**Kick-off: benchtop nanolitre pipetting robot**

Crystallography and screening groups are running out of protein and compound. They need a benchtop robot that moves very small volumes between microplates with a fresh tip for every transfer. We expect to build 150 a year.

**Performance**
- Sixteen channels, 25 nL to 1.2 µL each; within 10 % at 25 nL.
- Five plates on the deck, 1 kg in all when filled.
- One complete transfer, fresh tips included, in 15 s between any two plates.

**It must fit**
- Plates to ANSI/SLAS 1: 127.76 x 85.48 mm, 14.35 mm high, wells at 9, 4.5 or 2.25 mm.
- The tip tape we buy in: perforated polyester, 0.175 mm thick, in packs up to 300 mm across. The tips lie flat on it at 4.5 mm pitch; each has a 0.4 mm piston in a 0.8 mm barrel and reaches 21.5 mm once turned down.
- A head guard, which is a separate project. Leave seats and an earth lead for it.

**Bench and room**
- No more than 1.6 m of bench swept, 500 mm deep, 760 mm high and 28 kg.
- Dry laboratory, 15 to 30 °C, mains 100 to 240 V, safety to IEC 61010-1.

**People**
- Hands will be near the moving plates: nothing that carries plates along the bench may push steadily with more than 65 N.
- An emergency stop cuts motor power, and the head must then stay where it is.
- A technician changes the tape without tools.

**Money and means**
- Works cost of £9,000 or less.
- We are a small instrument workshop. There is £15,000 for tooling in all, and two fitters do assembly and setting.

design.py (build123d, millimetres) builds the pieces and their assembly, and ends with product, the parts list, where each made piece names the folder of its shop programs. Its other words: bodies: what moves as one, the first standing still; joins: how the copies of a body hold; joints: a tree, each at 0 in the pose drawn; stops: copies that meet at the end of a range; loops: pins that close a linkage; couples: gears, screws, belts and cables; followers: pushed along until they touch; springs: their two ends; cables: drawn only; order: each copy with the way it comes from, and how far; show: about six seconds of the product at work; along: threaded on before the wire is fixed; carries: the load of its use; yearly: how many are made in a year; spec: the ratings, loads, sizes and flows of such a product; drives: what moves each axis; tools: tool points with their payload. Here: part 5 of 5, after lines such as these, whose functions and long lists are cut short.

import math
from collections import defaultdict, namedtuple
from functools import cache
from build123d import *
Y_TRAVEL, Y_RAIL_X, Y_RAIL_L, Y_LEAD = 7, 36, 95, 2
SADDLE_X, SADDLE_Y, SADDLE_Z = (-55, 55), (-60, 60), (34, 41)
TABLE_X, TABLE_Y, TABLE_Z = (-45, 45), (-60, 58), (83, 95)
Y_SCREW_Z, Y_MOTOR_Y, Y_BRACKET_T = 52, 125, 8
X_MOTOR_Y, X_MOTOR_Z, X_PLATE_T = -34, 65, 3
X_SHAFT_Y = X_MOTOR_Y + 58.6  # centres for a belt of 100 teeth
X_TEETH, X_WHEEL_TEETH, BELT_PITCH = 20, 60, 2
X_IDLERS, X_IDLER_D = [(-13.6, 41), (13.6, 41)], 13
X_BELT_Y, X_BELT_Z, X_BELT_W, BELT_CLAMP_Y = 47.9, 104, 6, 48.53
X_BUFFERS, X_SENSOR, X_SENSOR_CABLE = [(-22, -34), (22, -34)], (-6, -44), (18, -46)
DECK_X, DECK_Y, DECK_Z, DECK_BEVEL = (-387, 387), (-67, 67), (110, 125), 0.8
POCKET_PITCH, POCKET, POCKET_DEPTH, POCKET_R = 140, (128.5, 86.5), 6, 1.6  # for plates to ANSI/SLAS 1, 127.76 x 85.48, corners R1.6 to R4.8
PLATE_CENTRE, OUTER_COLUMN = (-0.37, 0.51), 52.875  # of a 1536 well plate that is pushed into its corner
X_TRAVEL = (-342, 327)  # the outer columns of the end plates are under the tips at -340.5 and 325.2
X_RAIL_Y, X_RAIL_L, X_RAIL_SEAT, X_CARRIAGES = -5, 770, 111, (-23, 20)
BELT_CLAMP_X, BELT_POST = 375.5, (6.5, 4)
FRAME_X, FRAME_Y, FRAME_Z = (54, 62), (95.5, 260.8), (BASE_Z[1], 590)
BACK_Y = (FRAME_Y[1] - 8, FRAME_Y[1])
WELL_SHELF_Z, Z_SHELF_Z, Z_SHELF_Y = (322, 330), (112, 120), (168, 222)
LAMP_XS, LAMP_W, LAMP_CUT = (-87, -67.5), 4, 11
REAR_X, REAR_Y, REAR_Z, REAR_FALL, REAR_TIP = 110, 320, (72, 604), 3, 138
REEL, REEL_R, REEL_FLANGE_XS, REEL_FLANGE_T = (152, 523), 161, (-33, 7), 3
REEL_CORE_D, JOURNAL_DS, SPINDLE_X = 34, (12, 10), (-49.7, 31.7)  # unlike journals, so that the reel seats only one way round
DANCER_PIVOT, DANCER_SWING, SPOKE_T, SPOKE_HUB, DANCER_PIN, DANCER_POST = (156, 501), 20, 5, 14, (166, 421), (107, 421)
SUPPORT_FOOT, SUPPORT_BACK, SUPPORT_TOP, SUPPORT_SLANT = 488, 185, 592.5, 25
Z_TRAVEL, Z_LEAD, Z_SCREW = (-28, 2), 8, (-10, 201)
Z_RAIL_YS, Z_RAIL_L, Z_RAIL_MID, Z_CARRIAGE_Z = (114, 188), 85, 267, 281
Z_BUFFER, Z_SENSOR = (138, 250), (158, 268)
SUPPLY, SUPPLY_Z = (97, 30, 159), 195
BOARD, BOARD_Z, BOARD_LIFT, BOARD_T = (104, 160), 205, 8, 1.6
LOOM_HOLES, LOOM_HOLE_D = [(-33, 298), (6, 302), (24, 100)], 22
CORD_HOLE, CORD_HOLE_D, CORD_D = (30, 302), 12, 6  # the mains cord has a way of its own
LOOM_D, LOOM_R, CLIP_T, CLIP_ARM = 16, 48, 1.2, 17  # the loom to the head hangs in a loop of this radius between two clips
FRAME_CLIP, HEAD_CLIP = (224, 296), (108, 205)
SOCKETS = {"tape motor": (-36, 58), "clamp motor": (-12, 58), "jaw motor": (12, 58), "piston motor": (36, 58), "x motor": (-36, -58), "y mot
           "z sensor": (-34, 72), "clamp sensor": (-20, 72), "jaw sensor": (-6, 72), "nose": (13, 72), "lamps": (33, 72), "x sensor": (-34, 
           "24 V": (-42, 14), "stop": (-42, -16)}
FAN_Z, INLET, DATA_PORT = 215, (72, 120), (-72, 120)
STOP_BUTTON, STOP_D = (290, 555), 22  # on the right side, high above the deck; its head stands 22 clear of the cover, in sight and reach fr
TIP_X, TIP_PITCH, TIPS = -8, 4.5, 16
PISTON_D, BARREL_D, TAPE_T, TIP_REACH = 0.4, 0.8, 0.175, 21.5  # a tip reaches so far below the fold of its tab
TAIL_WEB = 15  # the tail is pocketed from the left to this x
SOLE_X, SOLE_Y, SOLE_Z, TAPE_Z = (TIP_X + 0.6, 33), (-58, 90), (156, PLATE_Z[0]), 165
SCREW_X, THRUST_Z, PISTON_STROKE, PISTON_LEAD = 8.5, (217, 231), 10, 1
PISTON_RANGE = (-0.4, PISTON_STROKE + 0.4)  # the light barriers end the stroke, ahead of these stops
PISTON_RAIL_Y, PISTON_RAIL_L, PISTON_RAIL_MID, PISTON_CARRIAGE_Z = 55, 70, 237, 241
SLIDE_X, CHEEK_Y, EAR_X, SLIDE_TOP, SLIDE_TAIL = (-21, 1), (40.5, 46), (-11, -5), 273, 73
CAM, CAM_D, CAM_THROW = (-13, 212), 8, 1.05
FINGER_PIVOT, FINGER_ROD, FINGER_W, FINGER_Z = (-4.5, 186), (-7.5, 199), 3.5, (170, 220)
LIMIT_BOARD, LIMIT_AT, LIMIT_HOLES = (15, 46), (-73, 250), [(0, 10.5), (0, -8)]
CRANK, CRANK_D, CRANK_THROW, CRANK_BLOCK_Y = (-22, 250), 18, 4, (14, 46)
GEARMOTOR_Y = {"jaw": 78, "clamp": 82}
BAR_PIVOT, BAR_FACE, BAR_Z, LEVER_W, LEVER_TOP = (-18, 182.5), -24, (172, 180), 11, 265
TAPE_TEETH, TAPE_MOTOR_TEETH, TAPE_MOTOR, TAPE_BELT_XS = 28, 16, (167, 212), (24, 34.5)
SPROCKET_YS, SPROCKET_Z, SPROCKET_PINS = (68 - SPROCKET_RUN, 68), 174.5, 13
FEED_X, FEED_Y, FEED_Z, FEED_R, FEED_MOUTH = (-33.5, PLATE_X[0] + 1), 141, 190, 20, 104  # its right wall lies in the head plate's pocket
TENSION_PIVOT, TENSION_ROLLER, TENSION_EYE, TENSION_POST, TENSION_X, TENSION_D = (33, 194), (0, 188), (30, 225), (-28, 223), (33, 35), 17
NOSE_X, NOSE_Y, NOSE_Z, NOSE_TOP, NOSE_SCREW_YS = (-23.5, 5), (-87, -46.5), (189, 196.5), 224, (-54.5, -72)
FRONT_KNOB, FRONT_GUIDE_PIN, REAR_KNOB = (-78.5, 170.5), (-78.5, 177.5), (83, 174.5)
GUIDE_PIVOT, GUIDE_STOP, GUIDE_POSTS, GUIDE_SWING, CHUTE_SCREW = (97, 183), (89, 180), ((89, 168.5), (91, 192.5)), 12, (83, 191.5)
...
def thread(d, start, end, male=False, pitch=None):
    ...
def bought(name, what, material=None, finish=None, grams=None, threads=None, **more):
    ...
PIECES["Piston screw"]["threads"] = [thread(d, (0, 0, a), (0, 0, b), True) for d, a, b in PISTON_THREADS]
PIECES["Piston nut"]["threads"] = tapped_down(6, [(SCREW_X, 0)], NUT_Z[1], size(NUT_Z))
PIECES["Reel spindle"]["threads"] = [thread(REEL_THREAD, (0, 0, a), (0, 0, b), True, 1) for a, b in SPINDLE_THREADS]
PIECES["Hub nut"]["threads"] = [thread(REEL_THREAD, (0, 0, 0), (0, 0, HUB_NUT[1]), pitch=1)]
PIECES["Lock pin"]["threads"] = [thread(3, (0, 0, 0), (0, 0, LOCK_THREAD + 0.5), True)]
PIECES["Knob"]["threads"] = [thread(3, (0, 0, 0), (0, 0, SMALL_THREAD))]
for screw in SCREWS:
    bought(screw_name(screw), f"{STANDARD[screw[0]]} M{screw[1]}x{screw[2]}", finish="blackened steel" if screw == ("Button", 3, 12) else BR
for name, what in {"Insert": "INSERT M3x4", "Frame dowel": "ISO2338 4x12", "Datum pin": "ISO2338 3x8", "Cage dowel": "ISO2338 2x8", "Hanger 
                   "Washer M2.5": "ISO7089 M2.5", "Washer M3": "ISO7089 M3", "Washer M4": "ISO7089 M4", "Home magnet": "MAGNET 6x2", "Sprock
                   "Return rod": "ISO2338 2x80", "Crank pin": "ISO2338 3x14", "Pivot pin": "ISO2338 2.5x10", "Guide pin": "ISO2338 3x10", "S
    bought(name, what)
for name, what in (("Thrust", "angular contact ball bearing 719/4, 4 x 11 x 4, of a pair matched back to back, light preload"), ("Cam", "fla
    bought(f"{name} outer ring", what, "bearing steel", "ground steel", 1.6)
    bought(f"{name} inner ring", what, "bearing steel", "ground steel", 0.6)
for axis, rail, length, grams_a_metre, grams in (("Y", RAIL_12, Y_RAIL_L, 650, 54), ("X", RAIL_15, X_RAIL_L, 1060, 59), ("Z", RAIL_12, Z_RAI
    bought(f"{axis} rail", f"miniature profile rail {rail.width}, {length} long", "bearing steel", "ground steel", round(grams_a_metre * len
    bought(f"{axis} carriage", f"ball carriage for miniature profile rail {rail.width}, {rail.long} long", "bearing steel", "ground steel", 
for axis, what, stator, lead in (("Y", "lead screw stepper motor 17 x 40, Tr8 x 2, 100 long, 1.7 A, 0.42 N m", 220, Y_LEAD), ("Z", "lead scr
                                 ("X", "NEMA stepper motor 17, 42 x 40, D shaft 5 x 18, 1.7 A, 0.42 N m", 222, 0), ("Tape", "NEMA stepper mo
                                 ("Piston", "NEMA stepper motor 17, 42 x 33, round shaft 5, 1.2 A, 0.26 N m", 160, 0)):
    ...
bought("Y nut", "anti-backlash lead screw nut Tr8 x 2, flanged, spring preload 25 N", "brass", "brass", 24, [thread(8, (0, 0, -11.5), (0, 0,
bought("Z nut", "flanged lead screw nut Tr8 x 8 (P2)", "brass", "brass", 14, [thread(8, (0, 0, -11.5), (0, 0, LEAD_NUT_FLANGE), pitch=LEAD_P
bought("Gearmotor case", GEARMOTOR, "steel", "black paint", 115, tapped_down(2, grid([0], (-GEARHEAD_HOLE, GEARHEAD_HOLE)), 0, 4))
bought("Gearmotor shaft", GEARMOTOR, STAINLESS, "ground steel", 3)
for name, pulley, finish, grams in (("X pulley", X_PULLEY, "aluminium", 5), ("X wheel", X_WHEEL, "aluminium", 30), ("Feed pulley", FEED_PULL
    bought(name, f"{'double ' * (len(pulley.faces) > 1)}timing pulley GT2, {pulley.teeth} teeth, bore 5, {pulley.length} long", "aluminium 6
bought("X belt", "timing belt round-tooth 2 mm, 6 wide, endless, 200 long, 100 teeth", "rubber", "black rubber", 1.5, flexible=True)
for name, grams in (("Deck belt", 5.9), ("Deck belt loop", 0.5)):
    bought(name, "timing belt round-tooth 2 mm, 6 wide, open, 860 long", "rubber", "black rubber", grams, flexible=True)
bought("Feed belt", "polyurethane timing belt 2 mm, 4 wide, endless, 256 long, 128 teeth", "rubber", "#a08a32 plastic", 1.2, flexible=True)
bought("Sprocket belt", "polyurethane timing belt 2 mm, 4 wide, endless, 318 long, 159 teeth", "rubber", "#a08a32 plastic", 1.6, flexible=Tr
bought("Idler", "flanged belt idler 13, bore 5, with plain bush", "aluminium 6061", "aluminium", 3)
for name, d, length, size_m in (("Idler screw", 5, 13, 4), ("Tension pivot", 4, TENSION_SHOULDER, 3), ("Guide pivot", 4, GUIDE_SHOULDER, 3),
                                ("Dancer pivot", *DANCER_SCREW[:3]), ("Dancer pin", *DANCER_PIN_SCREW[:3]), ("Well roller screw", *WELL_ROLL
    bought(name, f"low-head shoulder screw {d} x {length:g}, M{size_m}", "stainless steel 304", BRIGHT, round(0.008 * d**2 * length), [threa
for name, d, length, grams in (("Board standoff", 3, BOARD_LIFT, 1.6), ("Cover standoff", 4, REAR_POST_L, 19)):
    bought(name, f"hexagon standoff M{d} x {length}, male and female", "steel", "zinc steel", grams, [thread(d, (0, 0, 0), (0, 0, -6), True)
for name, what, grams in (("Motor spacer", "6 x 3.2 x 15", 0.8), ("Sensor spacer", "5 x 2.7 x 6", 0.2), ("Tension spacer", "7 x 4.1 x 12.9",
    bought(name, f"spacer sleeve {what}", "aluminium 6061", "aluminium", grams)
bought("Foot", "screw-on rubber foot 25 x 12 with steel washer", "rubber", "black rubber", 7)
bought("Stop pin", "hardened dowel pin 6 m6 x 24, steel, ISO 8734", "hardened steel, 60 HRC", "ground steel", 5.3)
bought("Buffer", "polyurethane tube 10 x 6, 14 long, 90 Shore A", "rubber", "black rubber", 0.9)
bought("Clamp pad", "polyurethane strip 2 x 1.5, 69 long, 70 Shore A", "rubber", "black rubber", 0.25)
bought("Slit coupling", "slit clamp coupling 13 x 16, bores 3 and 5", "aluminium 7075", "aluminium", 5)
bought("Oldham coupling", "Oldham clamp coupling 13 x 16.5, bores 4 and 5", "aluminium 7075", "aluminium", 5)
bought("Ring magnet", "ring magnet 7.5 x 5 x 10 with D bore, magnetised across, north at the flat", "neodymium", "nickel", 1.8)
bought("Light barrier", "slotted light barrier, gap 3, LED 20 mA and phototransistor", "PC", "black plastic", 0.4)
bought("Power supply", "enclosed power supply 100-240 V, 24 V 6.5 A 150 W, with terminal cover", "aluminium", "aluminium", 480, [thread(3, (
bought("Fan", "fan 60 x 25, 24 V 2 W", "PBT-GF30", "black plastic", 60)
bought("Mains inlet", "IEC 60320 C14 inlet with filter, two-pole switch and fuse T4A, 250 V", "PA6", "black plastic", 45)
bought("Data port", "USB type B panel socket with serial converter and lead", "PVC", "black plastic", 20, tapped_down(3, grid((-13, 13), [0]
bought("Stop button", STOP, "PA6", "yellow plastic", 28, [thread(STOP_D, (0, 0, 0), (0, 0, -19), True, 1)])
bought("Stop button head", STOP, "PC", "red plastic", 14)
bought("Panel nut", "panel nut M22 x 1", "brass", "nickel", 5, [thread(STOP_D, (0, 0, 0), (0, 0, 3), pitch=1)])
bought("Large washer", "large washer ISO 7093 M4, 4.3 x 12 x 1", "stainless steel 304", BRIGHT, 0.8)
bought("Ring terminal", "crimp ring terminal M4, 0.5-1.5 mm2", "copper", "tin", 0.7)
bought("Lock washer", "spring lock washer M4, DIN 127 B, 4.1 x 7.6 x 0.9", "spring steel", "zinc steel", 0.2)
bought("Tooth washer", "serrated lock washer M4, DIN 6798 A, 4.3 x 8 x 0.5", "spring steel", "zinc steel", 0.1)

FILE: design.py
bought("Earth stud", "weld stud M4 x 16, ISO 13918 PT, steel 4.8, copper plated", "mild steel S235", "copper plated steel", 1.4, [thread(4, (0, 0, 2), (0, 0, 16), True)])
bought("Inlet boot", "insulating boot for an IEC 60320 inlet, flexible PVC", "PVC", "black plastic", 9, flexible=True)
bought("Boot tie", "nylon cable tie, 3.6 wide, 200 long", "PA6", "black plastic", 0.8, flexible=True)
bought("Cord grip", "strain relief bushing for a 6 mm cord and a 12 mm hole", "PA6", "black plastic", 0.8)
bought("Loom bush", "push-in nylon cable bushing for a 22 mm hole", "PA6", "black plastic", 0.9)
bought("Loom clip", "nylon P clip for a bundle of 16, 10 wide, hole 4.3", "PA6", "black plastic", 1.2)
bought("Lead bush", "push-in nylon cable bushing for a 4.5 mm hole", "PA6", "black plastic", 0.1)
bought("Inline socket", "inline socket, 4 poles, with blanking plug", "PA6", "black plastic", 3)
for name, grams in (("Large", 0.3), ("Small", 0.15)):
    bought(f"{name} tie", f"{name.lower()} nylon loom tie, 2.5 wide", "PA6", "black plastic", grams, flexible=True)
for name, what, grams in (("Long", "5 large", 0.5), ("Large", "3 large", 0.3), ("Small", "3 small", 0.15), ("Ring", "1 small", 0.05)):
    bought(f"{name} marker", f"cable marker rings, {what}", "PVC", "white plastic", grams)
for name, what, grams in (("Loom", "9.5, 22 long", 0.3), ("Motor lead", "6.4, 10 long", 0.1), ("Nose lead", "4.8, 16 long", 0.1)):
    bought(f"{name} sleeve", f"heat-shrink sleeve {what}", "rubber", "black rubber", grams, flexible=True)
bought("Socket tie", "small nylon loom tie, 2.5 wide", "PA6", "black plastic", 0.15, flexible=True)
bought("Tie base", "adhesive nylon tie base 10 x 13", "PA6", "white plastic", 0.3)
bought("Potting bead", "bead of white silicone that holds a lead", "silicone", "white plastic", 0.2)
bought("Earth plug", "single-pole earth plug 15 A, green", "PC", "#1d8a4a plastic", 3)


def copies(name, *numbers):
    return [f"{name}-{k}" for k in numbers or (1,)]


def first(*names):
    return [f"{name}-1" for name in names]


def every(name, count):
    return copies(name, *range(1, count + 1))


def motor(axis):
    return first(f"{axis} motor caps", f"{axis} motor stator")


FINGERS = [f"finger {k + 1}" for k in range(TIPS)]
BODIES = {
    "frame": [],
    "saddle": first("Saddle plate", "Y nut block", "Y nut", "Table", "X motor plate", "Strip bracket", "Strip lip", "Front strip", "Home magnet", "X belt", "Deck belt loop") + motor("X") + every("Y carriage", 2) + every("Pillar", 4)
    + every("Datum pin", 6) + every("X carriage", 2) + every("Motor spacer", 4) + every("Idler screw", 2) + copies("Stop pin", 2, 3) + copies("Buffer", 2, 3) + copies("Washer M3", 2, 3, 4) + ["Sensor board-2", "Sensor spacer-2"],
    "y screw": first("Y motor screw"),
    "x motor": first("X motor shaft", "X pulley"),
    "x shaft": first("X shaft", "X wheel") + ["X pulley-2"],
    "left idler": ["Idler-1"],
    "right idler": ["Idler-2"],
    "deck": first("Deck", "X rail", "Deck belt") + every("Plate pusher", 5) + every("Belt clamp", 2) + ["Home magnet-2"],
    "z screw": first("Z motor screw"),
    "head": first("Head plate", "Sole plate", "Motor ledge", "Bearing retainer", "Z nut", "Z nut bracket", "Limit board", "Crank block", "Clamp motor plate", "Baffle", "Feed belt", "Sprocket belt", "Tension pivot", "Tension spacer",
                  "Washer M4", "Tape chute", "Feed chute", "Guide pivot", "Knob", "Long stud", "Nose block", "Nose cover", "Cover seat", "Inline socket", "Socket tie", "Small tie", "Tie base", "Lead bush",
                  "Long marker", "Large marker", "Ring marker", "Loom sleeve", "Motor lead sleeve", "Nose lead sleeve") + motor("Piston") + motor("Tape") + every("Z carriage", 2) + every("Thrust outer ring", 2)
    + every("Piston rail", 2) + every("Large tie", 2) + every("Small marker", 3) + every("Potting bead", 2) + every("Light barrier", 2) + every("Hanger", 2) + every("Hanger dowel", 4) + every("Washer M2.5", 2) + every("Pivot pin", 2) + every("Guide pin", 2)
    + copies("Short post", 1, 2, 3, 5) + copies("Sensor board", 4, 5) + copies("Datum pin", 7, 8) + ["Balance post-2", "Home magnet-3", "Gearmotor case-2", "Insert-11", "Loom clip-2", "Ring marker-5"],
    "piston screw": first("Piston screw", "Piston motor shaft", "Slit coupling", "Thrust sleeve", "Lock nut") + every("Thrust inner ring", 2),
    "slide": first("Piston slide", "Piston nut", "Finger cage", "Anvil", "Jaw strip", "Pivot rod", "Jaw motor plate", "Gearmotor case", "Flag") + every("Piston carriage", 2) + every("Long post", 2) + every("Spring hook", 2)
    + every("Cage dowel", 2) + every("Cam outer ring", 2) + copies("Ring marker", 2, 3) + ["Sensor board-6", "Potting bead-3"],
    "cam": first("Jaw cam", "Gearmotor shaft", "Oldham coupling", "Ring magnet") + every("Cam inner ring", 2),
    **{finger: copies("Finger", k) for k, finger in enumerate(FINGERS, 1)},
    "crank": first("Clamp crank", "Crank pin") + ["Gearmotor shaft-2", "Oldham coupling-2", "Ring magnet-2"],
    "lever": first("Clamp lever", "Clamp bar", "Clamp pad") + every("Pivot lug", 2),
    "front sprocket": first("Sprocket", "Sprocket magnet", "Front drum cap", "Front pulley"),
    "rear sprocket": ["Sprocket-2", "Rear drum cap-1", "Rear pulley-1"],
    "tape motor": first("Tape motor shaft", "Feed pulley"),
    "tensioner": first("Tension lever", "Roller stud", "Washer M3"),
    "tension roller": first("Tension roller"),
    "front guide": first("Front guide"),
    "rear guide": ["Rear guide-1", "Short post-4"],
    "guide lock": ["Lock pin-1", "Knob-2"],
    "reel": first("Reel spindle") + every("Reel flange", 2) + every("Hub nut", 2),
    "dancer": first("Dancer spoke", "Dancer pivot", "Dancer pin", "Large washer") + every("Guide arm", 2) + every("Roller axle", 3),
    "guide roller": first("Guide roller"),
    "well roller": first("Well roller"),
}
ROD_FINGER = FINGERS[TIPS // 2]  # the return rod is bonded in this one, so that it cannot wander, and only lies behind the others
BODIES[ROD_FINGER].append("Return rod-1")
for body, names, _, _ in FIXINGS.values():
    BODIES[body] += names
for k, (_, housing, shaft) in enumerate(BEARINGS, 1):
    BODIES[housing].append(f"Outer ring-{k}")
    BODIES[shaft].append(f"Inner ring-{k}")
for k, (_, _, shaft) in enumerate(PULLEYS, 1):
    BODIES[shaft].append(f"Set screw-{k}")


def joined(how, names, others):
    return [[name, other, how] for name, other in zip(names, others * (len(names) // len(others)))]


# Round metal parts are glued with anaerobic retaining compound, the m6 dowels in their H7 holes too; each screw on a moving body gets threadlocker.
JOINS = joined("glue", every("Cover block", 10), ["Plinth-1"] * 4 + ["Stage cover-1"] * 4 + first("Left cover", "Right cover")) + joined("press", every("Insert", 11), every("Cover block", 10) + first("Feed chute"))
JOINS += joined("glue", every("Lamp window", 2), ["Left cover-1"]) + joined("glue", every("Lamp", 2), every("Lamp window", 2))
JOINS += joined("glue", every("Home magnet", 3) + first("Sprocket magnet"), first("Saddle plate", "Deck", "Head plate", "Sprocket"))
JOINS += joined("glue", every("Frame dowel", 6), ["Base plate-1"] * 4 + ["Z rail block-1"] * 2) + joined("glue", every("Datum pin", 8), ["Saddle plate-1"] * 2 + ["Table-1"] * 4 + ["Head plate-1"] * 2)
JOINS += joined("glue", first("Crank pin", "Return rod"), ["Clamp crank-1", BODIES[ROD_FINGER][0]]) + joined("glue", first("Pivot rod") + every("Cage dowel", 2), ["Piston slide-1"])
JOINS += joined("glue", every("Stop pin", 4), first("Base plate", "Table", "Table", "Z rail block")) + joined("glue", every("Buffer", 4) + first("Clamp pad"), every("Stop pin", 4) + first("Clamp bar"))
JOINS += joined("glue", every("Outer ring", 8) + every("Cam outer ring", 2), [name for name in first("Table", "Head plate", "Head plate", "Crank block", "Piston slide") for _ in range(2)])
JOINS += joined("press", every("Inner ring", 8) + every("Cam inner ring", 2), [name for name in ("X shaft-1", "Sprocket-1", "Sprocket-2", "Clamp crank-1", "Jaw cam-1") for _ in range(2)])
JOINS += joined("glue", every("Short post", 5) + every("Balance post", 3), first("Head plate", "Head plate", "Head plate", "Rear guide", "Tape chute", "Left side plate", "Head plate", "Right side plate"))
JOINS += joined("glue", every("Long post", 2) + every("Spring hook", 2), ["Piston slide-1"]) + joined("glue", first("Tie base"), ["Head plate-1"])
JOINS += joined("glue", every("Guide pin", 2) + every("Hanger dowel", 4), ["Head plate-1"]) + joined("glue", every("Pivot pin", 2), every("Hanger", 2))
JOINS += joined("glue", every("Ring magnet", 2), first("Jaw cam", "Clamp crank")) + joined("solder", every("Light barrier", 2), ["Limit board-1"])
JOINS += joined("press", every("Loom bush", 3) + first("Cord grip"), ["Back plate-1"]) + joined("press", first("Lead bush", "Inlet boot"), first("Nose block", "Mains inlet"))
JOINS += joined("weld", first("Earth stud"), ["Rear cover-1"]) + joined("tie", first("Boot tie", "Socket tie"), first("Inlet boot", "Inline socket"))
JOINS += joined("clamp", first("Piston screw", "Piston motor shaft"), ["Slit coupling-1"]) + joined("clamp", first("Jaw cam", "Clamp crank") + every("Gearmotor shaft", 2), every("Oldham coupling", 2))


def joint(name, kind, on, moves, at, axis, span=None, **more):
    return {"name": name, "type": kind, "on": on, "moves": moves, "at": list(at), "axis": list(axis), **({"range": list(span)} if span else {}), **more}

JOINTS = [
    joint("y", "slide", "frame", "saddle", (0, 0, SADDLE_Z[0]), Y, (-Y_TRAVEL, Y_TRAVEL)),
    joint("x", "slide", "saddle", "deck", (0, X_RAIL_Y, DECK_Z[0]), X, X_TRAVEL),
    joint("z", "slide", "frame", "head", (RIGHT, mid(Z_RAIL_YS), Z_CARRIAGE_Z), Z, Z_TRAVEL),
    joint("piston", "slide", "head", "slide", (EAR_X[1], 0, PISTON_CARRIAGE_Z), Z, PISTON_RANGE),
    joint("jaw", "hinge", "slide", "cam", (CAM[0], 0, CAM[1]), Y, (0, 180)),
    joint("clamp", "hinge", "head", "crank", (CRANK[0], CRANK_Y, CRANK[1]), Y, (0, 180)),
    joint("tape", "hinge", "head", "rear sprocket", (LEFT, SPROCKET_YS[1], SPROCKET_Z), -X),
    joint("y screw", "hinge", "frame", "y screw", (0, Y_MOTOR_Y, Y_SCREW_Z), Y),
    joint("z screw", "hinge", "frame", "z screw", (*Z_SCREW, Z_SHELF_Z[0]), Z),
    joint("x shaft", "hinge", "saddle", "x shaft", (0, X_SHAFT_Y, mid(TABLE_Z)), Z),
    joint("x motor", "hinge", "saddle", "x motor", (0, X_MOTOR_Y, X_MOTOR_Z), Z),
    *[joint(name, "hinge", "saddle", name, (*at, X_BELT_Z), Z) for name, at in zip(("left idler", "right idler"), X_IDLERS)],
    joint("piston screw", "hinge", "head", "piston screw", (SCREW_X, 0, THRUST_Z[1]), Z),
    *[joint(finger, "hinge", "slide", finger, (FINGER_PIVOT[0], y, FINGER_PIVOT[1]), Y, (0, 4.7)) for finger, y in zip(FINGERS, FINGER_YS)],
    joint("lever", "hinge", "head", "lever", (BAR_PIVOT[0], 0, BAR_PIVOT[1]), Y, (-7, 0.2)),
    joint("front sprocket", "hinge", "head", "front sprocket", (LEFT, SPROCKET_YS[0], SPROCKET_Z), -X),
    joint("tape motor", "hinge", "head", "tape motor", (TAIL_WEB, *TAPE_MOTOR), -X),
    joint("tensioner", "hinge", "head", "tensioner", (mid(TENSION_X), *TENSION_PIVOT), X, (-5, 0)),
    joint("tension roller", "hinge", "tensioner", "tension roller", (TAPE_BELT_XS[0], *TENSION_ROLLER), X),
    joint("front guide", "hinge", "head", "front guide", (mid(GUIDE_X), *FRONT_GUIDE_PIN), X, (-GUIDE_SWING, 0), holds_by=["Knob-1", "Front guide-1"]),
    joint("rear guide", "hinge", "head", "rear guide", (mid(GUIDE_X), *GUIDE_PIVOT), X, (0, GUIDE_SWING), after={"guide lock": LOCK_PULL}),
    joint("guide lock", "slide", "rear guide", "guide lock", (mid(LOCK_BODY_X), *REAR_KNOB), -X, (0, LOCK_PULL)),
    joint("reel", "hinge", "frame", "reel", (mid(SPINDLE_X), *REEL), -X, holds_by=["Drag spring-1", "Reel flange-2"]),
    joint("dancer", "hinge", "frame", "dancer", (mid((DANCER_BOSS_X, DANCER_HEAD_X)), *DANCER_PIVOT), X, (0, DANCER_SWING)),
    *[joint(name, "hinge", on, name, (mid(ARM_GAP), *at), -X) for name, on, at in zip(("guide roller", "well roller"), ("dancer", "frame"), ROLLERS)],
]


def put(names, way=None, travel=40, **more):
    """A step of the order: one copy, the first of a piece, a group or a list."""
    names = names if isinstance(names, list) else [names] if "-" in names or "@" in names else first(names)
    return [{"put": names, **({"from": list(way), "travel": travel} if way else {}), **more}]


def each(names, way, travel=40):
    return sum((put(name, way, travel) for name in names), [])


def screwed(*names):
    steps = []
    for name in names:
        _, screws, turn, way = FIXINGS[name]
        steps += put(screws, [round(v, 4) for v in (Rot(*turn) * Pos(-way)).position], 40)
    return steps


def bearing(number, way, travel=30):
    return put([f"Outer ring-{number}", f"Inner ring-{number}"], way, travel)


def group(name, *steps, way=None, travel=100, **more):
    """Built aside, then put as one."""
    return [{"group": name, "steps": sum(steps, [])}] + put("@" + name, way, travel, **more)


def shaft_with_bearings(name, shaft, near, far, way):
    """The near bearing is pressed onto the shaft on the bench, and both slide into the housing from that way; the far one is pressed on from the other side.
    Each time the shaft's own end stands on the anvil and the sleeve bears on the inner ring, so no force passes through the balls."""
    return group(name, put(shaft), bearing(near, -way, 60), way=way, travel=70) + bearing(far, -way)


def gearmotor(number):
    return copies("Gearmotor case", number) + copies("Gearmotor shaft", number)


def lugs(numbers, way):
    return put(copies("Ring terminal", *numbers), way) + put(copies("Lock washer", *numbers), way)


def rings(name, number, way, travel=40):
    return put([f"{name} outer ring-{number}", f"{name} inner ring-{number}"], way, travel)


def sensor(number, fixing, way):
    return (put(f"Sensor spacer-{number}", way) if number <= len(SENSOR_FEET) else []) + put(f"Sensor board-{number}", way) + screwed(fixing)


SADDLE_STEPS = [
    put("Base plate"), put(every("Foot", 4), -Z), screwed("feet"), put(every("Frame dowel", 4), Z), put(every("Y rail", 2), Z), screwed("y rails"), put(every("Y carriage", 2), -Y, 90),
    put("Stop pin", Z), put("Buffer", Z), sensor(1, "y sensor", Z),
    group("saddle", put("Saddle plate"), put("Home magnet", -Z), put(every("Datum pin", 2), -Z), put(every("Pillar", 4), Z), screwed("pillars"), put("Y nut block", Z), screwed("y nut block"), put("Y nut", Y), screwed("y nut"), way=Z), screwed("saddle"),
    group("y motor", put("Y motor bracket"), put(motor("Y") + first("Y motor screw"), Y, 120), screwed("y motor"), way=Y, travel=150), screwed("y bracket"),
    group("table", put("Table"), shaft_with_bearings("x shaft", "X shaft", 2, 1, Z), put(copies("Datum pin", 3, 4, 5, 6), Z), put(every("X carriage", 2), Z), screwed("x carriages"),
          put("X pulley-2", Z), put("Set screw-2", X), put("X wheel", -Z), put("Set screw-3", X),
          put(every("Idler", 2), Z), put(every("Idler screw", 2), Z), put(copies("Stop pin", 2, 3), Z), put(copies("Buffer", 2, 3), Z), sensor(2, "x sensor", Z), put(every("Motor spacer", 4), -Z),
          group("x motor", put(motor("X") + first("X motor shaft")), put("X motor plate", Z), screwed("x motor"), put("X pulley", Z), put("Set screw", X), way=-Z), put("X belt", in_place="wound"), screwed("x motor plate"), way=Z), screwed("table"),
]
FRAME_STEPS = [
    group("left side", put("Left side plate"), put("Balance post", X), way=Z), screwed("Left plate"),
    group("right side", put("Z rail block"), put(copies("Frame dowel", 5, 6), X), put("Right side plate", X), screwed("z block"), put(every("Z rail", 2), -X), screwed("z rails"), put(every("Z carriage", 2), Z, 70), put("Stop pin-4", -X), put("Buffer-4", -X),
          sensor(3, "z sensor", -X), put("Tooth washer-4", -Y), lugs([6], -Y), put("Tooth washer-5", Z), lugs([7], Z), screwed("head earth", "block earth"), way=Z), screwed("Right plate"),
    group("z motor", put("Z motor shelf"), put(motor("Z") + first("Z motor screw"), -Z, 120), screwed("z motor"), way=Y, travel=120), screwed("Left z shelf", "Right z shelf"),
    put("Head fascia", Z, 520), screwed("Left head fascia", "Right head fascia"),
    group("plinth", put("Plinth"), put(every("Cover block", 4), -Z), put(every("Insert", 4), -Z), way=Z, travel=600), screwed("plinth"),
    group("stage cover", put("Stage cover"), put(copies("Cover block", 5, 6, 7, 8), -Z), put(copies("Insert", 5, 6, 7, 8), -Z), way=Z, travel=600), screwed("stage cover"),
    put(every("Outrigger", 2), -Z), screwed("outriggers"),
]
SLIDE_STEPS = [
    put("Piston slide"), put(every("Long post", 2), X), put("Finger cage", -Z), put("Cage dowel-1", -Y), put("Cage dowel-2", Y), screwed("cage -1", "cage 1"),
    group("fingers", put("Return rod"), each(every("Finger", TIPS), -X), way=-X), put("Pivot rod", -Y, 100), put(every("Spring hook", 2), -X),
    put("Anvil", -X), put("Jaw strip", -X), screwed("jaw strip", "jaw strip ends"), put(every("Jaw spring", 2), Z, 10),
    put(["Cam outer ring-2", "Cam inner ring-2"], path=[[0, -3.5, 0], [-30, 0, 0]]), put("Jaw cam", -Y, 120), rings("Cam", 1, -Y), put("Ring magnet", Y), put("Oldham coupling", Y),
    group("jaw motor", put("Jaw motor plate"), put(gearmotor(1), Y), screwed("jaw motor"), way=Y), screwed("jaw motor plate"), sensor(6, "jaw sensor", -X),
]
HEAD_STEPS = [
    put("Head plate"), put("Home magnet-3", X), put(every("Short post", 3), X), put(every("Guide pin", 2) + every("Hanger dowel", 4), -X), put(copies("Datum pin", 7, 8), X),
    shaft_with_bearings("front sprocket", "Sprocket-1", 3, 4, -X), shaft_with_bearings("rear sprocket", "Sprocket-2", 5, 6, -X), put("Sole plate", -Z), screwed("sole", "sill"),
    group("piston screw", put("Piston screw"), rings("Thrust", 1, Z), rings("Thrust", 2, Z), way=Z), put("Bearing retainer", Z, 50), screwed("retainer"), put("Thrust sleeve", Z), put("Lock nut", Z),
    put("Piston nut", path=[[0, 0, -14], [40, 0, 0]]), put("Slit coupling", Z),
    group("piston motor", put("Motor ledge"), put(motor("Piston") + first("Piston motor shaft"), Z), screwed("piston motor"), way=Z), screwed("ledge"),
    put(every("Piston rail", 2), -X), screwed("piston rails"), put(every("Piston carriage", 2), Z, 60), group("limit board", put("Limit board"), put(every("Light barrier", 2), -X), way=-X), screwed("limit board"),
    group("slide", *SLIDE_STEPS, way=-X), screwed("slide", "piston nut"), put("Flag", -X), screwed("flag"),
    put("Sprocket magnet", Z, 5), put(first("Front drum cap", "Rear drum cap"), -X), screwed("front cap", "rear cap"),
    put(every("Hanger", 2), -X), screwed("hangers"),
    group("clamp bar", put("Clamp bar"), put("Clamp pad", X), put(every("Pivot lug", 2), Z), screwed("lugs"), way=-X), put("Pivot pin-1", -Y), put("Pivot pin-2", Y),
    group("crank", put("Crank block"), shaft_with_bearings("crank shaft", "Clamp crank", 7, 8, -Y), put("Crank pin", -Y), put("Ring magnet-2", Y), put("Oldham coupling-2", Y), sensor(5, "clamp sensor", Z), put("Clamp lever", -Y), way=-X),
    screwed("crank block", "lever"), group("clamp motor", put("Clamp motor plate"), put(gearmotor(2), Y), screwed("clamp motor"), path=[[0, 16, 0], [-60, 0, 0]]), screwed("clamp motor plate"),
    put("Baffle", -X), put(every("Washer M2.5", 2), Z, 10), screwed("baffle"), put("Front guide", -X), put("Long stud", -X), put("Knob", -X),
    group("rear guide", put("Rear guide"), put("Short post-4", -X), put("Lock spring", X), put("Lock pin", X), put("Knob-2", -X), way=-X), put("Guide pivot", -X),
    group("chute", put("Tape chute"), put("Short post-5", -X), way=-X), screwed("chute"), put("Guide spring", -X), group("nose", put("Nose block"), put("Lead bush", Z, 12), sensor(4, "tape sensor", -Z), way=-X), screwed("nose"),
    put(first("Front pulley", "Rear pulley"), X), put(copies("Set screw", 5, 6), Z, 10), put("Sprocket belt", in_place="wound"), put("Nose cover", -Y), screwed("nose cover"), put("Tension spacer", X),
    group("tensioner", put("Roller stud"), put("Tension roller", X), put("Tension lever", X), put("Washer M3", X), screwed("tension roller"), path=[[0, 0, 3], [40, 0, 0]]), put("Washer M4", X), put("Tension pivot", X),
    put(every("Backlash spring", 2), X), put("Tension spring", X), put("Cover seat", -X), screwed("cover seat"),
    put(motor("Tape") + first("Tape motor shaft"), -X, 60), screwed("tape motor"), put("Feed pulley", X), put("Set screw-4", Z, 10), put("Feed belt", in_place="wound"),
    group("feed chute", put("Feed chute"), put("Insert-11", -X), way=-X), screwed("feed chute"), put("Tie base", Z),
]
TOWER_STEPS = [
    group("head", *HEAD_STEPS, path=[[-7, 0, 0], [0, -320, 0]]), screwed("z carriages"), put("Z nut bracket", Z), screwed("z nut bracket"), put("Z nut", Z), screwed("z nut"), put("Balance post-2", -X), put("Balance spring", -X, 10),
    put("Latch block", Z), screwed("latch block"), put("Loom clip-2", path=[[-1, 0, 0], [0, 20, 0], [-40, 0, 0]]), screwed("head clip"),
    group("electrics", put("Back plate"), put("Power supply", -Y), screwed("supply"), put(every("Board standoff", 6) + every("Cover standoff", 4), Y), put(every("Tooth washer", 3), Y), lugs([1, 2, 3], Y), screwed("earth"),
          put(every("Loom bush", 3) + first("Cord grip"), Y), put("Controller board", Y, 70),
          screwed("controller"), way=Z, travel=600), screwed("Left back", "Right back"), put("Loom clip-1", X, 10), screwed("frame clip"), put("Well shelf", Z, 300), screwed("Left well shelf", "Right well shelf"), put("Balance post-3", X, 50),
    *[group(f"{hand} well", put(f"{hand} reel support"), put(f"{hand} well side", X * -side), screwed(f"{hand} well top"), more, way=Z, travel=300) + screwed(f"{hand} support", f"{hand} well foot")
      for side, hand, more in ((-1, "Left", []), (1, "Right", put("Drag spring", -X) + screwed("drag spring")))],
    put("Well back", Z, 300), screwed("well back"),
    group("arm block", put("Arm block"), put("Well roller", -X), put("Well roller screw", -X), way=Z, travel=300), screwed("arm block"),
    group("dancer", put("Guide arm-1"), put(every("Roller axle", 3), X), put("Large washer", -X), screwed("Left arm", "Left axle"), put("Guide roller", X, 50), put("Guide arm-2", X), screwed("Right axle"), put("Dancer spoke", X), screwed("spoke"),
          path=[[-0.5, 0, 0], [0, 0, 28], [0, -250, 0]]), put("Dancer pivot", X, 60), put("Dancer pin", X, 60), put("Dancer spring", Z, 10),
    put("Reel fascia", -Y, 200), screwed("Left reel fascia", "Right reel fascia"),
    group("left cover", put("Left cover"), put(every("Lamp window", 2), -Y), put(every("Lamp", 2), Y), put("Cover block-9", X), put("Insert-9", X), way=Z, travel=600),
    group("right cover", put("Right cover"), put("Cover block-10", -X), put("Insert-10", -X), way=Z, travel=600), screwed("Left cover", "Right cover", "Left cover front", "Right cover front"),
    group("rear cover", put("Rear cover"), put("Earth stud", -Y), put("Fan", -Y), screwed("fan"), put(every("Nut M4", 4), -Y), put("Mains inlet", Y), screwed("inlet"), put(every("Nut M3", 2), -Y), put("Data port", -Y), screwed("data port"),
          put(first("Stop button", "Stop button head"), X, 60), put("Panel nut", -X, 60), lugs([4], -Y), put("Nut M4-5", -Y), lugs([5], -Y), put("Nut M4-6", -Y), put("Inlet boot", -Y), put("Boot tie", in_place="tied"),
          way=Vector(0, 1, slope(REAR_FALL)).normalized(), travel=200), screwed("rear cover"),
    put(first("Earth plug", "Inline socket"), Z, 15), put(first("Loom sleeve", "Motor lead sleeve", "Nose lead sleeve"), in_place="threaded"), put(every("Potting bead", 3), in_place="poured"),
    put(every("Large tie", 2) + first("Small tie", "Socket tie"), in_place="tied"), put(first("Long marker", "Large marker") + every("Small marker", 2) + copies("Ring marker", 1, 2, 3, 5), -X, 150),
    put(["Small marker-3", "Ring marker-4"], X, 150),
]
DECK_STEPS = [
    put("Strip bracket", Z, 20), screwed("strip bracket"), put("Strip lip", -Y), screwed("lip"), put("Front strip", Z, 20), put(copies("Washer M3", 2, 3, 4), Z, 10), screwed("strip"),
    group("deck", put("Deck"), put("X rail", -Z), screwed("x rail"), put("Home magnet-2", -Z), put(every("Plate pusher", 5), -Y), screwed("pushers"), way=X, travel=800),
    put(first("Deck belt", "Deck belt loop"), in_place="threaded"), put(every("Belt clamp", 2), -Z), screwed("deck stops", "belt clamps"),  # the clamps' slots tighten the belt
    group("reel", put("Reel spindle"), put("Reel flange-1", -X), put("Hub nut-1", -X), put("Reel flange-2", X), put("Hub nut-2", X), way=Vector(0, *polar((0, 0), 1, 90 + SUPPORT_SLANT)), travel=300),
]

# Electrics
#   Mains 100-240 V: inlet with switch and fuse, under a boot -> sheathed cord through a grip of its own -> L and N of the supply.
#   Earth: inlet -> stud welded in the rear cover, masked in coating -> bare back plate -> supply and its 0 V, and -> Z rail block -> head cover plug. A serrated washer bites under each lug on aluminium.
#   24 V, 6.5 A: supply -> controller "24 V". It feeds the fan (0.1 A), the 5 V converter and, through the stop button's NC contact ("stop"), the motor rail (4 A at most), which a suppressor diode clamps.
#   The supply's lead ends in a two-way JST VH plug, the stop button's in a three-way one with its middle way empty.
#   5 V, 1 A: converter on the controller -> microcontroller, drivers' logic, Hall boards, light barriers, lamps.
#   Motors, each on its own A4988 driver (with heat sink, in the fan's stream) and four-core lead, peak a phase: Z and tape 1.4 A; piston 1.2 A; jaw and clamp 0.85 A; X 0.65 A, so that the deck stalls at 52 N; Y 0.4 A, so that it pushes with about 57 N.
#   No brakes or encoders. Every lead to the rear cover has a loop that lets the cover stand 200 off.
#   Inputs: Hall boards for X, Y, Z, jaw and clamp, each on a three-core lead; the tape's Hall board and the two light barriers on the braided loom ("nose").
#   Outputs: two status lamps ("lamps"); serial line to the USB port ("data").
def cable(d, finish, *runs):
    """runs: a body, then the points that it holds."""
    held = [(body, Vector(p)) for body, *points in runs for p in points]
    ways = [(b[1] - a[1]).normalized() for a, b in zip(held, held[1:])]
    return {"d": d, "finish": finish, "through": [[body, [round(v, 2) for v in p], [round(v, 3) for v in (a + b).normalized()]] for (body, p), a, b in zip(held, ways[:1] + ways, ways + ways[-1:])]}


def socket(name):
    """Out of a socket of the controller."""
    return [(CONTROLLER * Pos(*SOCKETS[name], BOARD_T + h)).position for h in (6, 13)]


def passage(number, u, v):
    """Forward through a hole of the back plate, off its centre by u and v."""
    x, z = LOOM_HOLES[number]
    return [(x + u, BACK_Y[1] + 24, z + v + (8 if z < BOARD_Z else -3)), (x + u, BACK_Y[1] + 6, z + v), (x + u, BACK_Y[0] - 5, z + v)]


def pads(number):
    return (SENSORS[number - 1] * Pos(SENSOR_PLUG, 0, BOARD_T + 1.5)).position


def terminal(number):
    """Down to a terminal of the supply: L, N, earth, -, -, +, + from the right."""
    x, z = 9.5 * (3 - number), SUPPLY_Z + SUPPLY[2] / 2
    return [(x, BACK_Y[0] - 19, z + 10), (x, BACK_Y[0] - 19, z - 6)]


def to_head(name, u, v):
    """From the controller through the frame's clip, down a hanging loop, and up through the head's clip; u and v are its place in the bundle."""
    def point(x, centre, radius, angle):
        return (x + u, *polar(centre, radius - v, angle))
    (fy, fz), (hy, hz), off = FRAME_CLIP, HEAD_CLIP, LOOM_D / 2 + CLIP_T
    x, loop, bend = off - FRAME_X[0], (hy + LOOM_R, hz - 10), fy - hy - 2 * LOOM_R
    down = [point(x, (fy, fz - bend), bend, angle) for angle in (90, 135, 180)] + [point(x, loop, LOOM_R, angle) for angle in (0, -45, -90)]
    return [("frame", *socket(name), *passage(0, u, -v), *down), ("head", *[point(FEED_X[0] - off, (loop[0], z), LOOM_R, 180) for z in (loop[1], hz + 6)])]


def lug(number):
    """Into a ring terminal's barrel."""
    return [(EARTH_POINTS[number - 1] * Pos(x, 0, 2.2)).position for x in (16, 7)]


def to_base(name, u, v):
    return ("frame", *socket(name), *passage(2, u, v), (36 + u, 215, 72 + v), (42 + u, 160, 34 + v), (42 + u, 112, 30 + v))


SLEEVE, BRAID, EARTH = "black rubber", "#202022 fabric", "#9cc22a plastic"
INLET_TABS = [(INLET[0] + u, REAR_Y - 30, INLET[1] + v) for u, v in ((-7, 15.5), (7, 15.5), (0, 11.5))]
CORD_ENDS = [Vector(INLET[0] - 1, REAR_Y - 31.5, INLET[1] + 21), Vector(CORD_HOLE[0], BACK_Y[0] - 8, CORD_HOLE[1])]
BELT_SIDE = [(pitch_radius(X_TEETH), X_SHAFT_Y), *[polar(X_IDLERS[1], X_BELT_Y - X_IDLERS[1][1], angle) for angle in (180, 135, 90)]]
CABLES = [
    cable(CORD_D, SLEEVE, ("frame", CORD_ENDS[0], CORD_ENDS[0] + Z * 14, (78, 292, 220), (97, 300, 300), (98, 302, 400), (76, 302, 424), (55, 302, 400), (42, 298, 335), (CORD_HOLE[0] + 1, 284, CORD_HOLE[1] + 4), CORD_ENDS[1] + Y * 22, CORD_ENDS[1])),
    *[cable(2.2, finish, run) for k, finish in enumerate(("brown plastic", "blue plastic")) for run in (("frame", INLET_TABS[k], CORD_ENDS[0]), ("frame", CORD_ENDS[1], *terminal(k)))],
    cable(2.2, EARTH, ("frame", INLET_TABS[2], (75, 287.5, 137), (76.5, 288.5, 150), (88, 294, 166), (100, 305, 171), (96, 315, 172), *lug(4))),
    cable(2.2, EARTH, ("frame", *lug(5)[::-1], (72, 309, 200), (86, 310, 260), (88, 310, 340), (76, 310, 356), (65, 308, 340), (64, 290, 240), (66, 272, 160), (64, 272, 100), (50, 274, 84), (12, 268, 84), *lug(1))),
    cable(2.2, EARTH, ("frame", *lug(2)[::-1], (4, 268, 102), (14, 275, 116), (50, 274, 118), (60, 274, 200), (58, 278, 275), (30, 288, 291), *passage(1, 3, -4), *terminal(2))),
    cable(2.2, EARTH, ("frame", *lug(3)[::-1], (2, 266, 113), (14, 270, 119), (47, 270, 121), (56, 270, 200), (56, 274, 280), (32, 284, 293), *passage(1, 6, 2), (20, 232, 311), (38, 220, 313), (43, 208, 312.7), *lug(7))),
    cable(2.2, EARTH, ("frame", *terminal(2)[::-1], Vector(terminal(2)[0]) + (-4.75, -5, 5), *terminal(3))),
    cable(3, EARTH, ("frame", *lug(6)[::-1], (HEAD_EARTH[0], 98.5, 291), (38.5, 91, 295.5), (41.5, 81, 296.5), *EARTH_LEAD_WAY)),
    *[cable(2.2, finish, ("frame", *[p + Z * v for p in socket("24 V")], (36 + u, 290, 250), (14 + u, 292, 285), *passage(1, u, -3), *terminal(k))) for k, u, v, finish in ((4, -2, -2.5, "black plastic"), (5, -5, 2.5, "red plastic"))],
    cable(4.5, SLEEVE, ("frame", *socket("stop"), (50, 296, 186), (58, 296, 160), (80, 278, 160), (94, 274, 200), (96, 275, 300), (96, 276, 430), (80, 282, 480), (REAR_X - 40, STOP_BUTTON[0], STOP_BUTTON[1] - 35), (REAR_X - 40, STOP_BUTTON[0], STOP_BUTTON[1] - 9))),
    cable(2.5, SLEEVE, ("frame", *socket("fan"), (-14, 298, 140), (-70, 306, 160), (-92, 306, 250), (-74, 306, 284), (-54, 306, 250), (-44, 306, 204), (-30, 306, FAN_Z - 18))),
    cable(4, SLEEVE, ("frame", *socket("data"), (-44, 294, 140), (-62, 290, 200), (-80, 284, 250), (-98, 280, 210), (-100, 274, 140), (-86, 272, 121), (DATA_PORT[0], REAR_IN - 37, DATA_PORT[1]), (DATA_PORT[0], REAR_IN - 27, DATA_PORT[1]))),
    *[cable(2.5, SLEEVE, ("frame", *socket("lamps"), *passage(0, -7.3, v), (-47, 238, 290 + v), (-60, 233, 286 + v), (-72, 218, 310), (x, 160, 540), (x, y + 40, z - 12), (x, y + LAMP_CUT + 12, z + LAMP_SOCKET.Z))) for (x, y, z), v in zip(LAMPS, (-2.5, 0.2))],
    cable(4, SLEEVE, ("frame", *socket("z motor"), *passage(2, -6, 0), (2, 236, 90), (Z_SCREW[0], Z_SCREW[1] + NEMA_SIDE / 2, Z_SHELF_Z[0] - MOTOR_L + 5))),
    cable(4, SLEEVE, ("frame", *socket("y motor"), *passage(2, -2, -5), (27, 215, 70), (31, 175, 54), (NEMA_SIDE / 2, Y_MOTOR_Y + MOTOR_L - 5, Y_SCREW_Z))),
    cable(4, SLEEVE, (*to_base("x motor", 0, 0), (20, 88, 27), (-12, 72, 27)), ("saddle", (0, 45, 27), (0, 0, 28), (0, X_MOTOR_Y + NEMA_SIDE / 2, X_MOTOR_Z - MOTOR_L + 5))),
    cable(2.5, SLEEVE, (*to_base("y sensor", 4, -3), (28, 80, 25), (14, 62, 27), (12, 48, 30), pads(1))),
    cable(2.5, SLEEVE, (*to_base("x sensor", 4, 3), (48, 90, 42)), ("saddle", (26, 68, 46), (25, 45, 46), (32, 0, 48), (36, -24, 62), (34, -34, 72), (19, -35, 74), (18, -44, 76), (*X_SENSOR_CABLE, TABLE_Z[0]), (*X_SENSOR_CABLE, 97), (15, -45, 103), pads(2))),
    cable(2.5, SLEEVE, ("frame", *socket("z sensor"), *passage(1, 0, 5), (14, 228, 314), (25, 180, 316), (23, Z_SENSOR[0], 302), pads(3))),
    cable(3.5, SLEEVE, *to_head("tape motor", -1, 5.7), ("head", (-43, 116, 223), (-41, 127, 237), (-39, 146, 245), (-30, 160, 247), (-21, 166, 243), (TAIL_WEB - MOTOR_L + 5, TAPE_MOTOR[0], TAPE_MOTOR[1] + NEMA_SIDE / 2))),
    cable(3, SLEEVE, *to_head("clamp motor", -1, 1), ("head", (-44, 110, 228), (-44, 117, 243), (-40, 126, 249), (CRANK[0] - 10, GEARMOTOR_Y["clamp"] + 48, CRANK[1]))),
    cable(3, SLEEVE, *to_head("jaw motor", -4.8, 2.5), ("head", (-47, 112, 222), (-43, 119, 231)), ("slide", (-34, 124, 226), (-29, 126, 218), (CAM[0] - 10, GEARMOTOR_Y["jaw"] + 48, CAM[1] + 3))),
    cable(2.5, "#3c7a68 plastic", *to_head("jaw sensor", -3.5, -3.5), ("head", (-45, 104, 221), (-39, 100, 233)), ("slide", *JAW_LEAD_WAY, pads(6))),
    cable(2.5, "#a33a3a plastic", *to_head("clamp sensor", 0.3, -6), ("head", (-41, 101, 235), (-38.5, 96, 251), *CLAMP_LEAD_WAY, pads(5))),
    cable(5, BRAID, *to_head("piston motor", 3.6, 3.8), ("head", (-38.5, 111.5, 246), *PISTON_LEAD_WAY)),
    cable(6.5, BRAID, *to_head("nose", 4.2, -2), ("head", (-38, 105.5, 241), *LOOM_WAY)),
    cable(3.2, SLEEVE, ("head", LOOM_WAY[-1], *NOSE_LEAD_WAY, (*NOSE_CABLE, NOSE_Z[0] - 1), (-16, -67.5, NOSE_Z[0] - 3), (-22, -65.5, NOSE_Z[0] - 3), (-22.5, -62, NOSE_Z[0] - 3), pads(4))),
    *[cable(1.1, finish, ("head", LOOM_WAY[-1], *[Vector(p) + Vector(u, v, 0) for p in ((5, -79, 276), (0, -85, 262), (-3, -83, 242), (-5, -76, 234))], (LEFT - BOARD_T - 1, LIMIT_AT[0] + u + 2 * v, LIMIT_AT[1] - 16)))
      for (u, v), finish in zip(grid((-0.55, 0.55), (-0.55, 0.55)), ("white plastic", "grey plastic", "white plastic", "red plastic"))],
    cable(3, SLEEVE, ("head", LOOM_WAY[-1], *SOCKET_LEAD_WAY)),
    # The glass cord in the deck's belt, from one clamp round the idlers and the pulley to the other
    cable(0.4, SLEEVE, ("deck", (-BELT_CLAMP_X, X_BELT_Y, X_BELT_Z)), ("saddle", *[(-x, y, X_BELT_Z) for x, y in BELT_SIDE[::-1]]), ("x shaft", (0, X_SHAFT_Y - pitch_radius(X_TEETH), X_BELT_Z)),
          ("saddle", *at_z(X_BELT_Z, BELT_SIDE)), ("deck", (BELT_CLAMP_X, X_BELT_Y, X_BELT_Z))),
]


def column(side):
    """The deck's place for the outer column of the plate on that side of the middle one."""
    return round(TIP_X - PLATE_CENTRE[0] - side * (POCKET_PITCH + OUTER_COLUMN), 2)


DANCER_DRAWN, DANCER_BACK = 13.8, 9.6  # with a full reel: where the reel slips, and with 20 of tape taken back

product = {
    "name": "Benchtop nanolitre pipetting robot",
    "yearly": 150,
    "pieces": PIECES,
    "bodies": BODIES,
    "joins": JOINS,
    "joints": JOINTS,

    "stops": [{"joint": "y", "at": at, "between": ["Saddle plate-1", "Buffer-1"]} for at in (-Y_TRAVEL, Y_TRAVEL)]
    + [{"joint": "x", "at": at, "between": [screw, buffer]} for at, screw, buffer in zip(X_TRAVEL[::-1], FIXINGS["deck stops"][1], copies("Buffer", 2, 3))]
    + [{"joint": "z", "at": at, "between": ["Head plate-1", "Buffer-4"]} for at in Z_TRAVEL]
    + [{"joint": "piston", "at": at, "between": ["Long post-1", "Head plate-1"]} for at in PISTON_RANGE]
    + [{"joint": "rear guide", "at": at, "between": ["Rear guide-1", "Guide pin-2"]} for at in (0, GUIDE_SWING)]
    + [{"joint": "guide lock", "at": at, "between": [piece, "Rear guide-1"]} for at, piece in ((0, "Knob-2"), (LOCK_PULL, "Lock pin-1"))]
    + [{"joint": "dancer", "at": at, "between": ["Dancer pin-1", "Right well side-1"]} for at in (0, DANCER_SWING)]
    + [{"joint": "front guide", "at": at, "between": ["Front guide-1", "Long stud-1"]} for at in (-GUIDE_SWING, 0)],
    "loops": [{"between": ["lever", "crank"], "type": "slot", "at": [CRANK[0] + CRANK_THROW, 0, CRANK[1]], "axis": [0, 1, 0], "along": [math.sin(math.radians(LEVER_OPEN)), 0, math.cos(math.radians(LEVER_OPEN))]}],
    "couples": [  # each motor turns its screw or pulley, and the axis follows; here the axis leads, as the controller counts it
        {"follows": "y screw", "drive": "y", "ratio": -360 / Y_LEAD, "between": ["Y motor screw-1", "Y nut-1"]},
        {"follows": "z screw", "drive": "z", "ratio": -360 / Z_LEAD, "between": ["Z motor screw-1", "Z nut-1"], "starts": Z_LEAD // LEAD_PITCH},
        {"follows": "piston screw", "drive": "piston", "ratio": -360 / PISTON_LEAD, "between": ["Piston screw-1", "Piston nut-1"]},
        {"follows": "x shaft", "drive": "x", "ratio": 360 / (X_TEETH * BELT_PITCH), "cable": True},  # through the deck's belt
        *[{"follows": f"{hand} idler", "drive": "x", "ratio": -360 / (math.pi * X_IDLER_D), "between": [f"Idler-{k}", "Deck belt-1"], "friction": True} for k, hand in ((1, "left"), (2, "right"))],
        {"follows": "x motor", "drive": "x shaft", "between": ["X pulley-1", "X wheel-1"], "belt": "X belt-1"},
        {"follows": "front sprocket", "drive": "tape", "between": ["Front pulley-1", "Rear pulley-1"], "belt": "Sprocket belt-1"},
        {"follows": "tape motor", "drive": "tape", "between": ["Feed pulley-1", "Rear pulley-1"], "belt": "Feed belt-1"},
    ],
    "followers": [*[{"joint": finger, "between": [BODIES[finger][0], "Jaw cam-1"], "toward": -1} for finger in FINGERS], {"joint": "tensioner", "between": ["Tension roller-1", "Sprocket belt-1"], "toward": 1}],
    "springs": [{"copy": f"{name}-{k}", "from": [a, list(s.a)], "to": [b, list(s.b)]}
                for name, a, b in (("Backlash spring", "slide", "head"), ("Tension spring", "head", "tensioner"), ("Jaw spring", "slide", ROD_FINGER), ("Guide spring", "rear guide", "head"),
                                   ("Balance spring", "head", "frame"), ("Dancer spring", "dancer", "frame"), ("Lock spring", "rear guide", "guide lock"))
                for k, s in enumerate(SPRINGS[name], 1)],
    "cables": CABLES,
    "order": sum(SADDLE_STEPS + FRAME_STEPS + TOWER_STEPS + DECK_STEPS, []),
    "drives": [
        {"joint": "x", "by": ["X motor stator-1", "X motor shaft-1"], "rated": 26, "peak": 52, "speed": 300},
        {"joint": "y", "by": ["Y motor stator-1", "Y motor screw-1"], "rated": 43, "peak": 57, "speed": 20},
        {"joint": "z", "by": ["Z motor stator-1", "Z motor screw-1"], "rated": 90, "peak": 125, "speed": 60},
        {"joint": "piston", "by": ["Piston motor stator-1", "Piston motor shaft-1"], "rated": 150, "peak": 250, "speed": 15},
        {"joint": "jaw", "by": gearmotor(1), "rated": 0.3, "peak": 0.4, "speed": 360},
        {"joint": "clamp", "by": gearmotor(2), "rated": 0.3, "peak": 0.4, "speed": 360},
        {"joint": "tape", "by": ["Tape motor stator-1", "Tape motor shaft-1"], "rated": 0.15, "peak": 0.3, "speed": 615},
    ],
    "tools": [{"on": "Sole plate-1", "at": [TIP_X, 0, TAPE_Z - TIP_REACH], "payload_kg": 0.01}, {"on": "Deck-1", "at": [0, 0, DECK_Z[1] - POCKET_DEPTH], "payload_kg": 1}],
    "carries": [{"on": ["Deck-1"], "newtons": 10}],
    "spec": {"size": [900, None, 690], "grams": 26600, "volts": 230, "watts": 150},
    "show": [
        {"move": {"tape": TIPS * 360 / SPROCKET_PINS, "reel": 2.4, "guide roller": -240, "well roller": 460, "dancer": DANCER_DRAWN, "x": column(-1), "y": -PLATE_CENTRE[1] - TIP_PITCH / 4, "piston": 9.75}, "seconds": 1.6},  # fresh tips, ramped at 0.12 m/s2; source plate
        {"move": {"clamp": 180}, "seconds": 0.5},
        {"move": {"piston": 0.2}, "seconds": 0.7},  # the open jaw comes down over the pistons
        {"move": {"jaw": 180}, "seconds": 0.5},
        {"move": {"z": -20, "reel": 10}, "seconds": 0.4},  # only the first dip after a feed turns the reel
        {"move": {"piston": 9.75}, "seconds": 0.7},  # draws 1.2 microlitres
        {"move": {"z": 0, "dancer": DANCER_BACK}, "seconds": 0.4},
        {"move": {"x": column(1), "y": -PLATE_CENTRE[1] + TIP_PITCH / 4}, "seconds": 1.4},
        {"move": {"z": -20, "dancer": DANCER_DRAWN}, "seconds": 0.4},
        {"move": {"piston": 0.2}, "seconds": 0.7},
        {"move": {"z": 0, "dancer": DANCER_BACK}, "seconds": 0.4},
        {"move": {"clamp": 0, "jaw": 0, "x": 0, "y": 0, "piston": 0}, "seconds": 0.8},
    ],
}
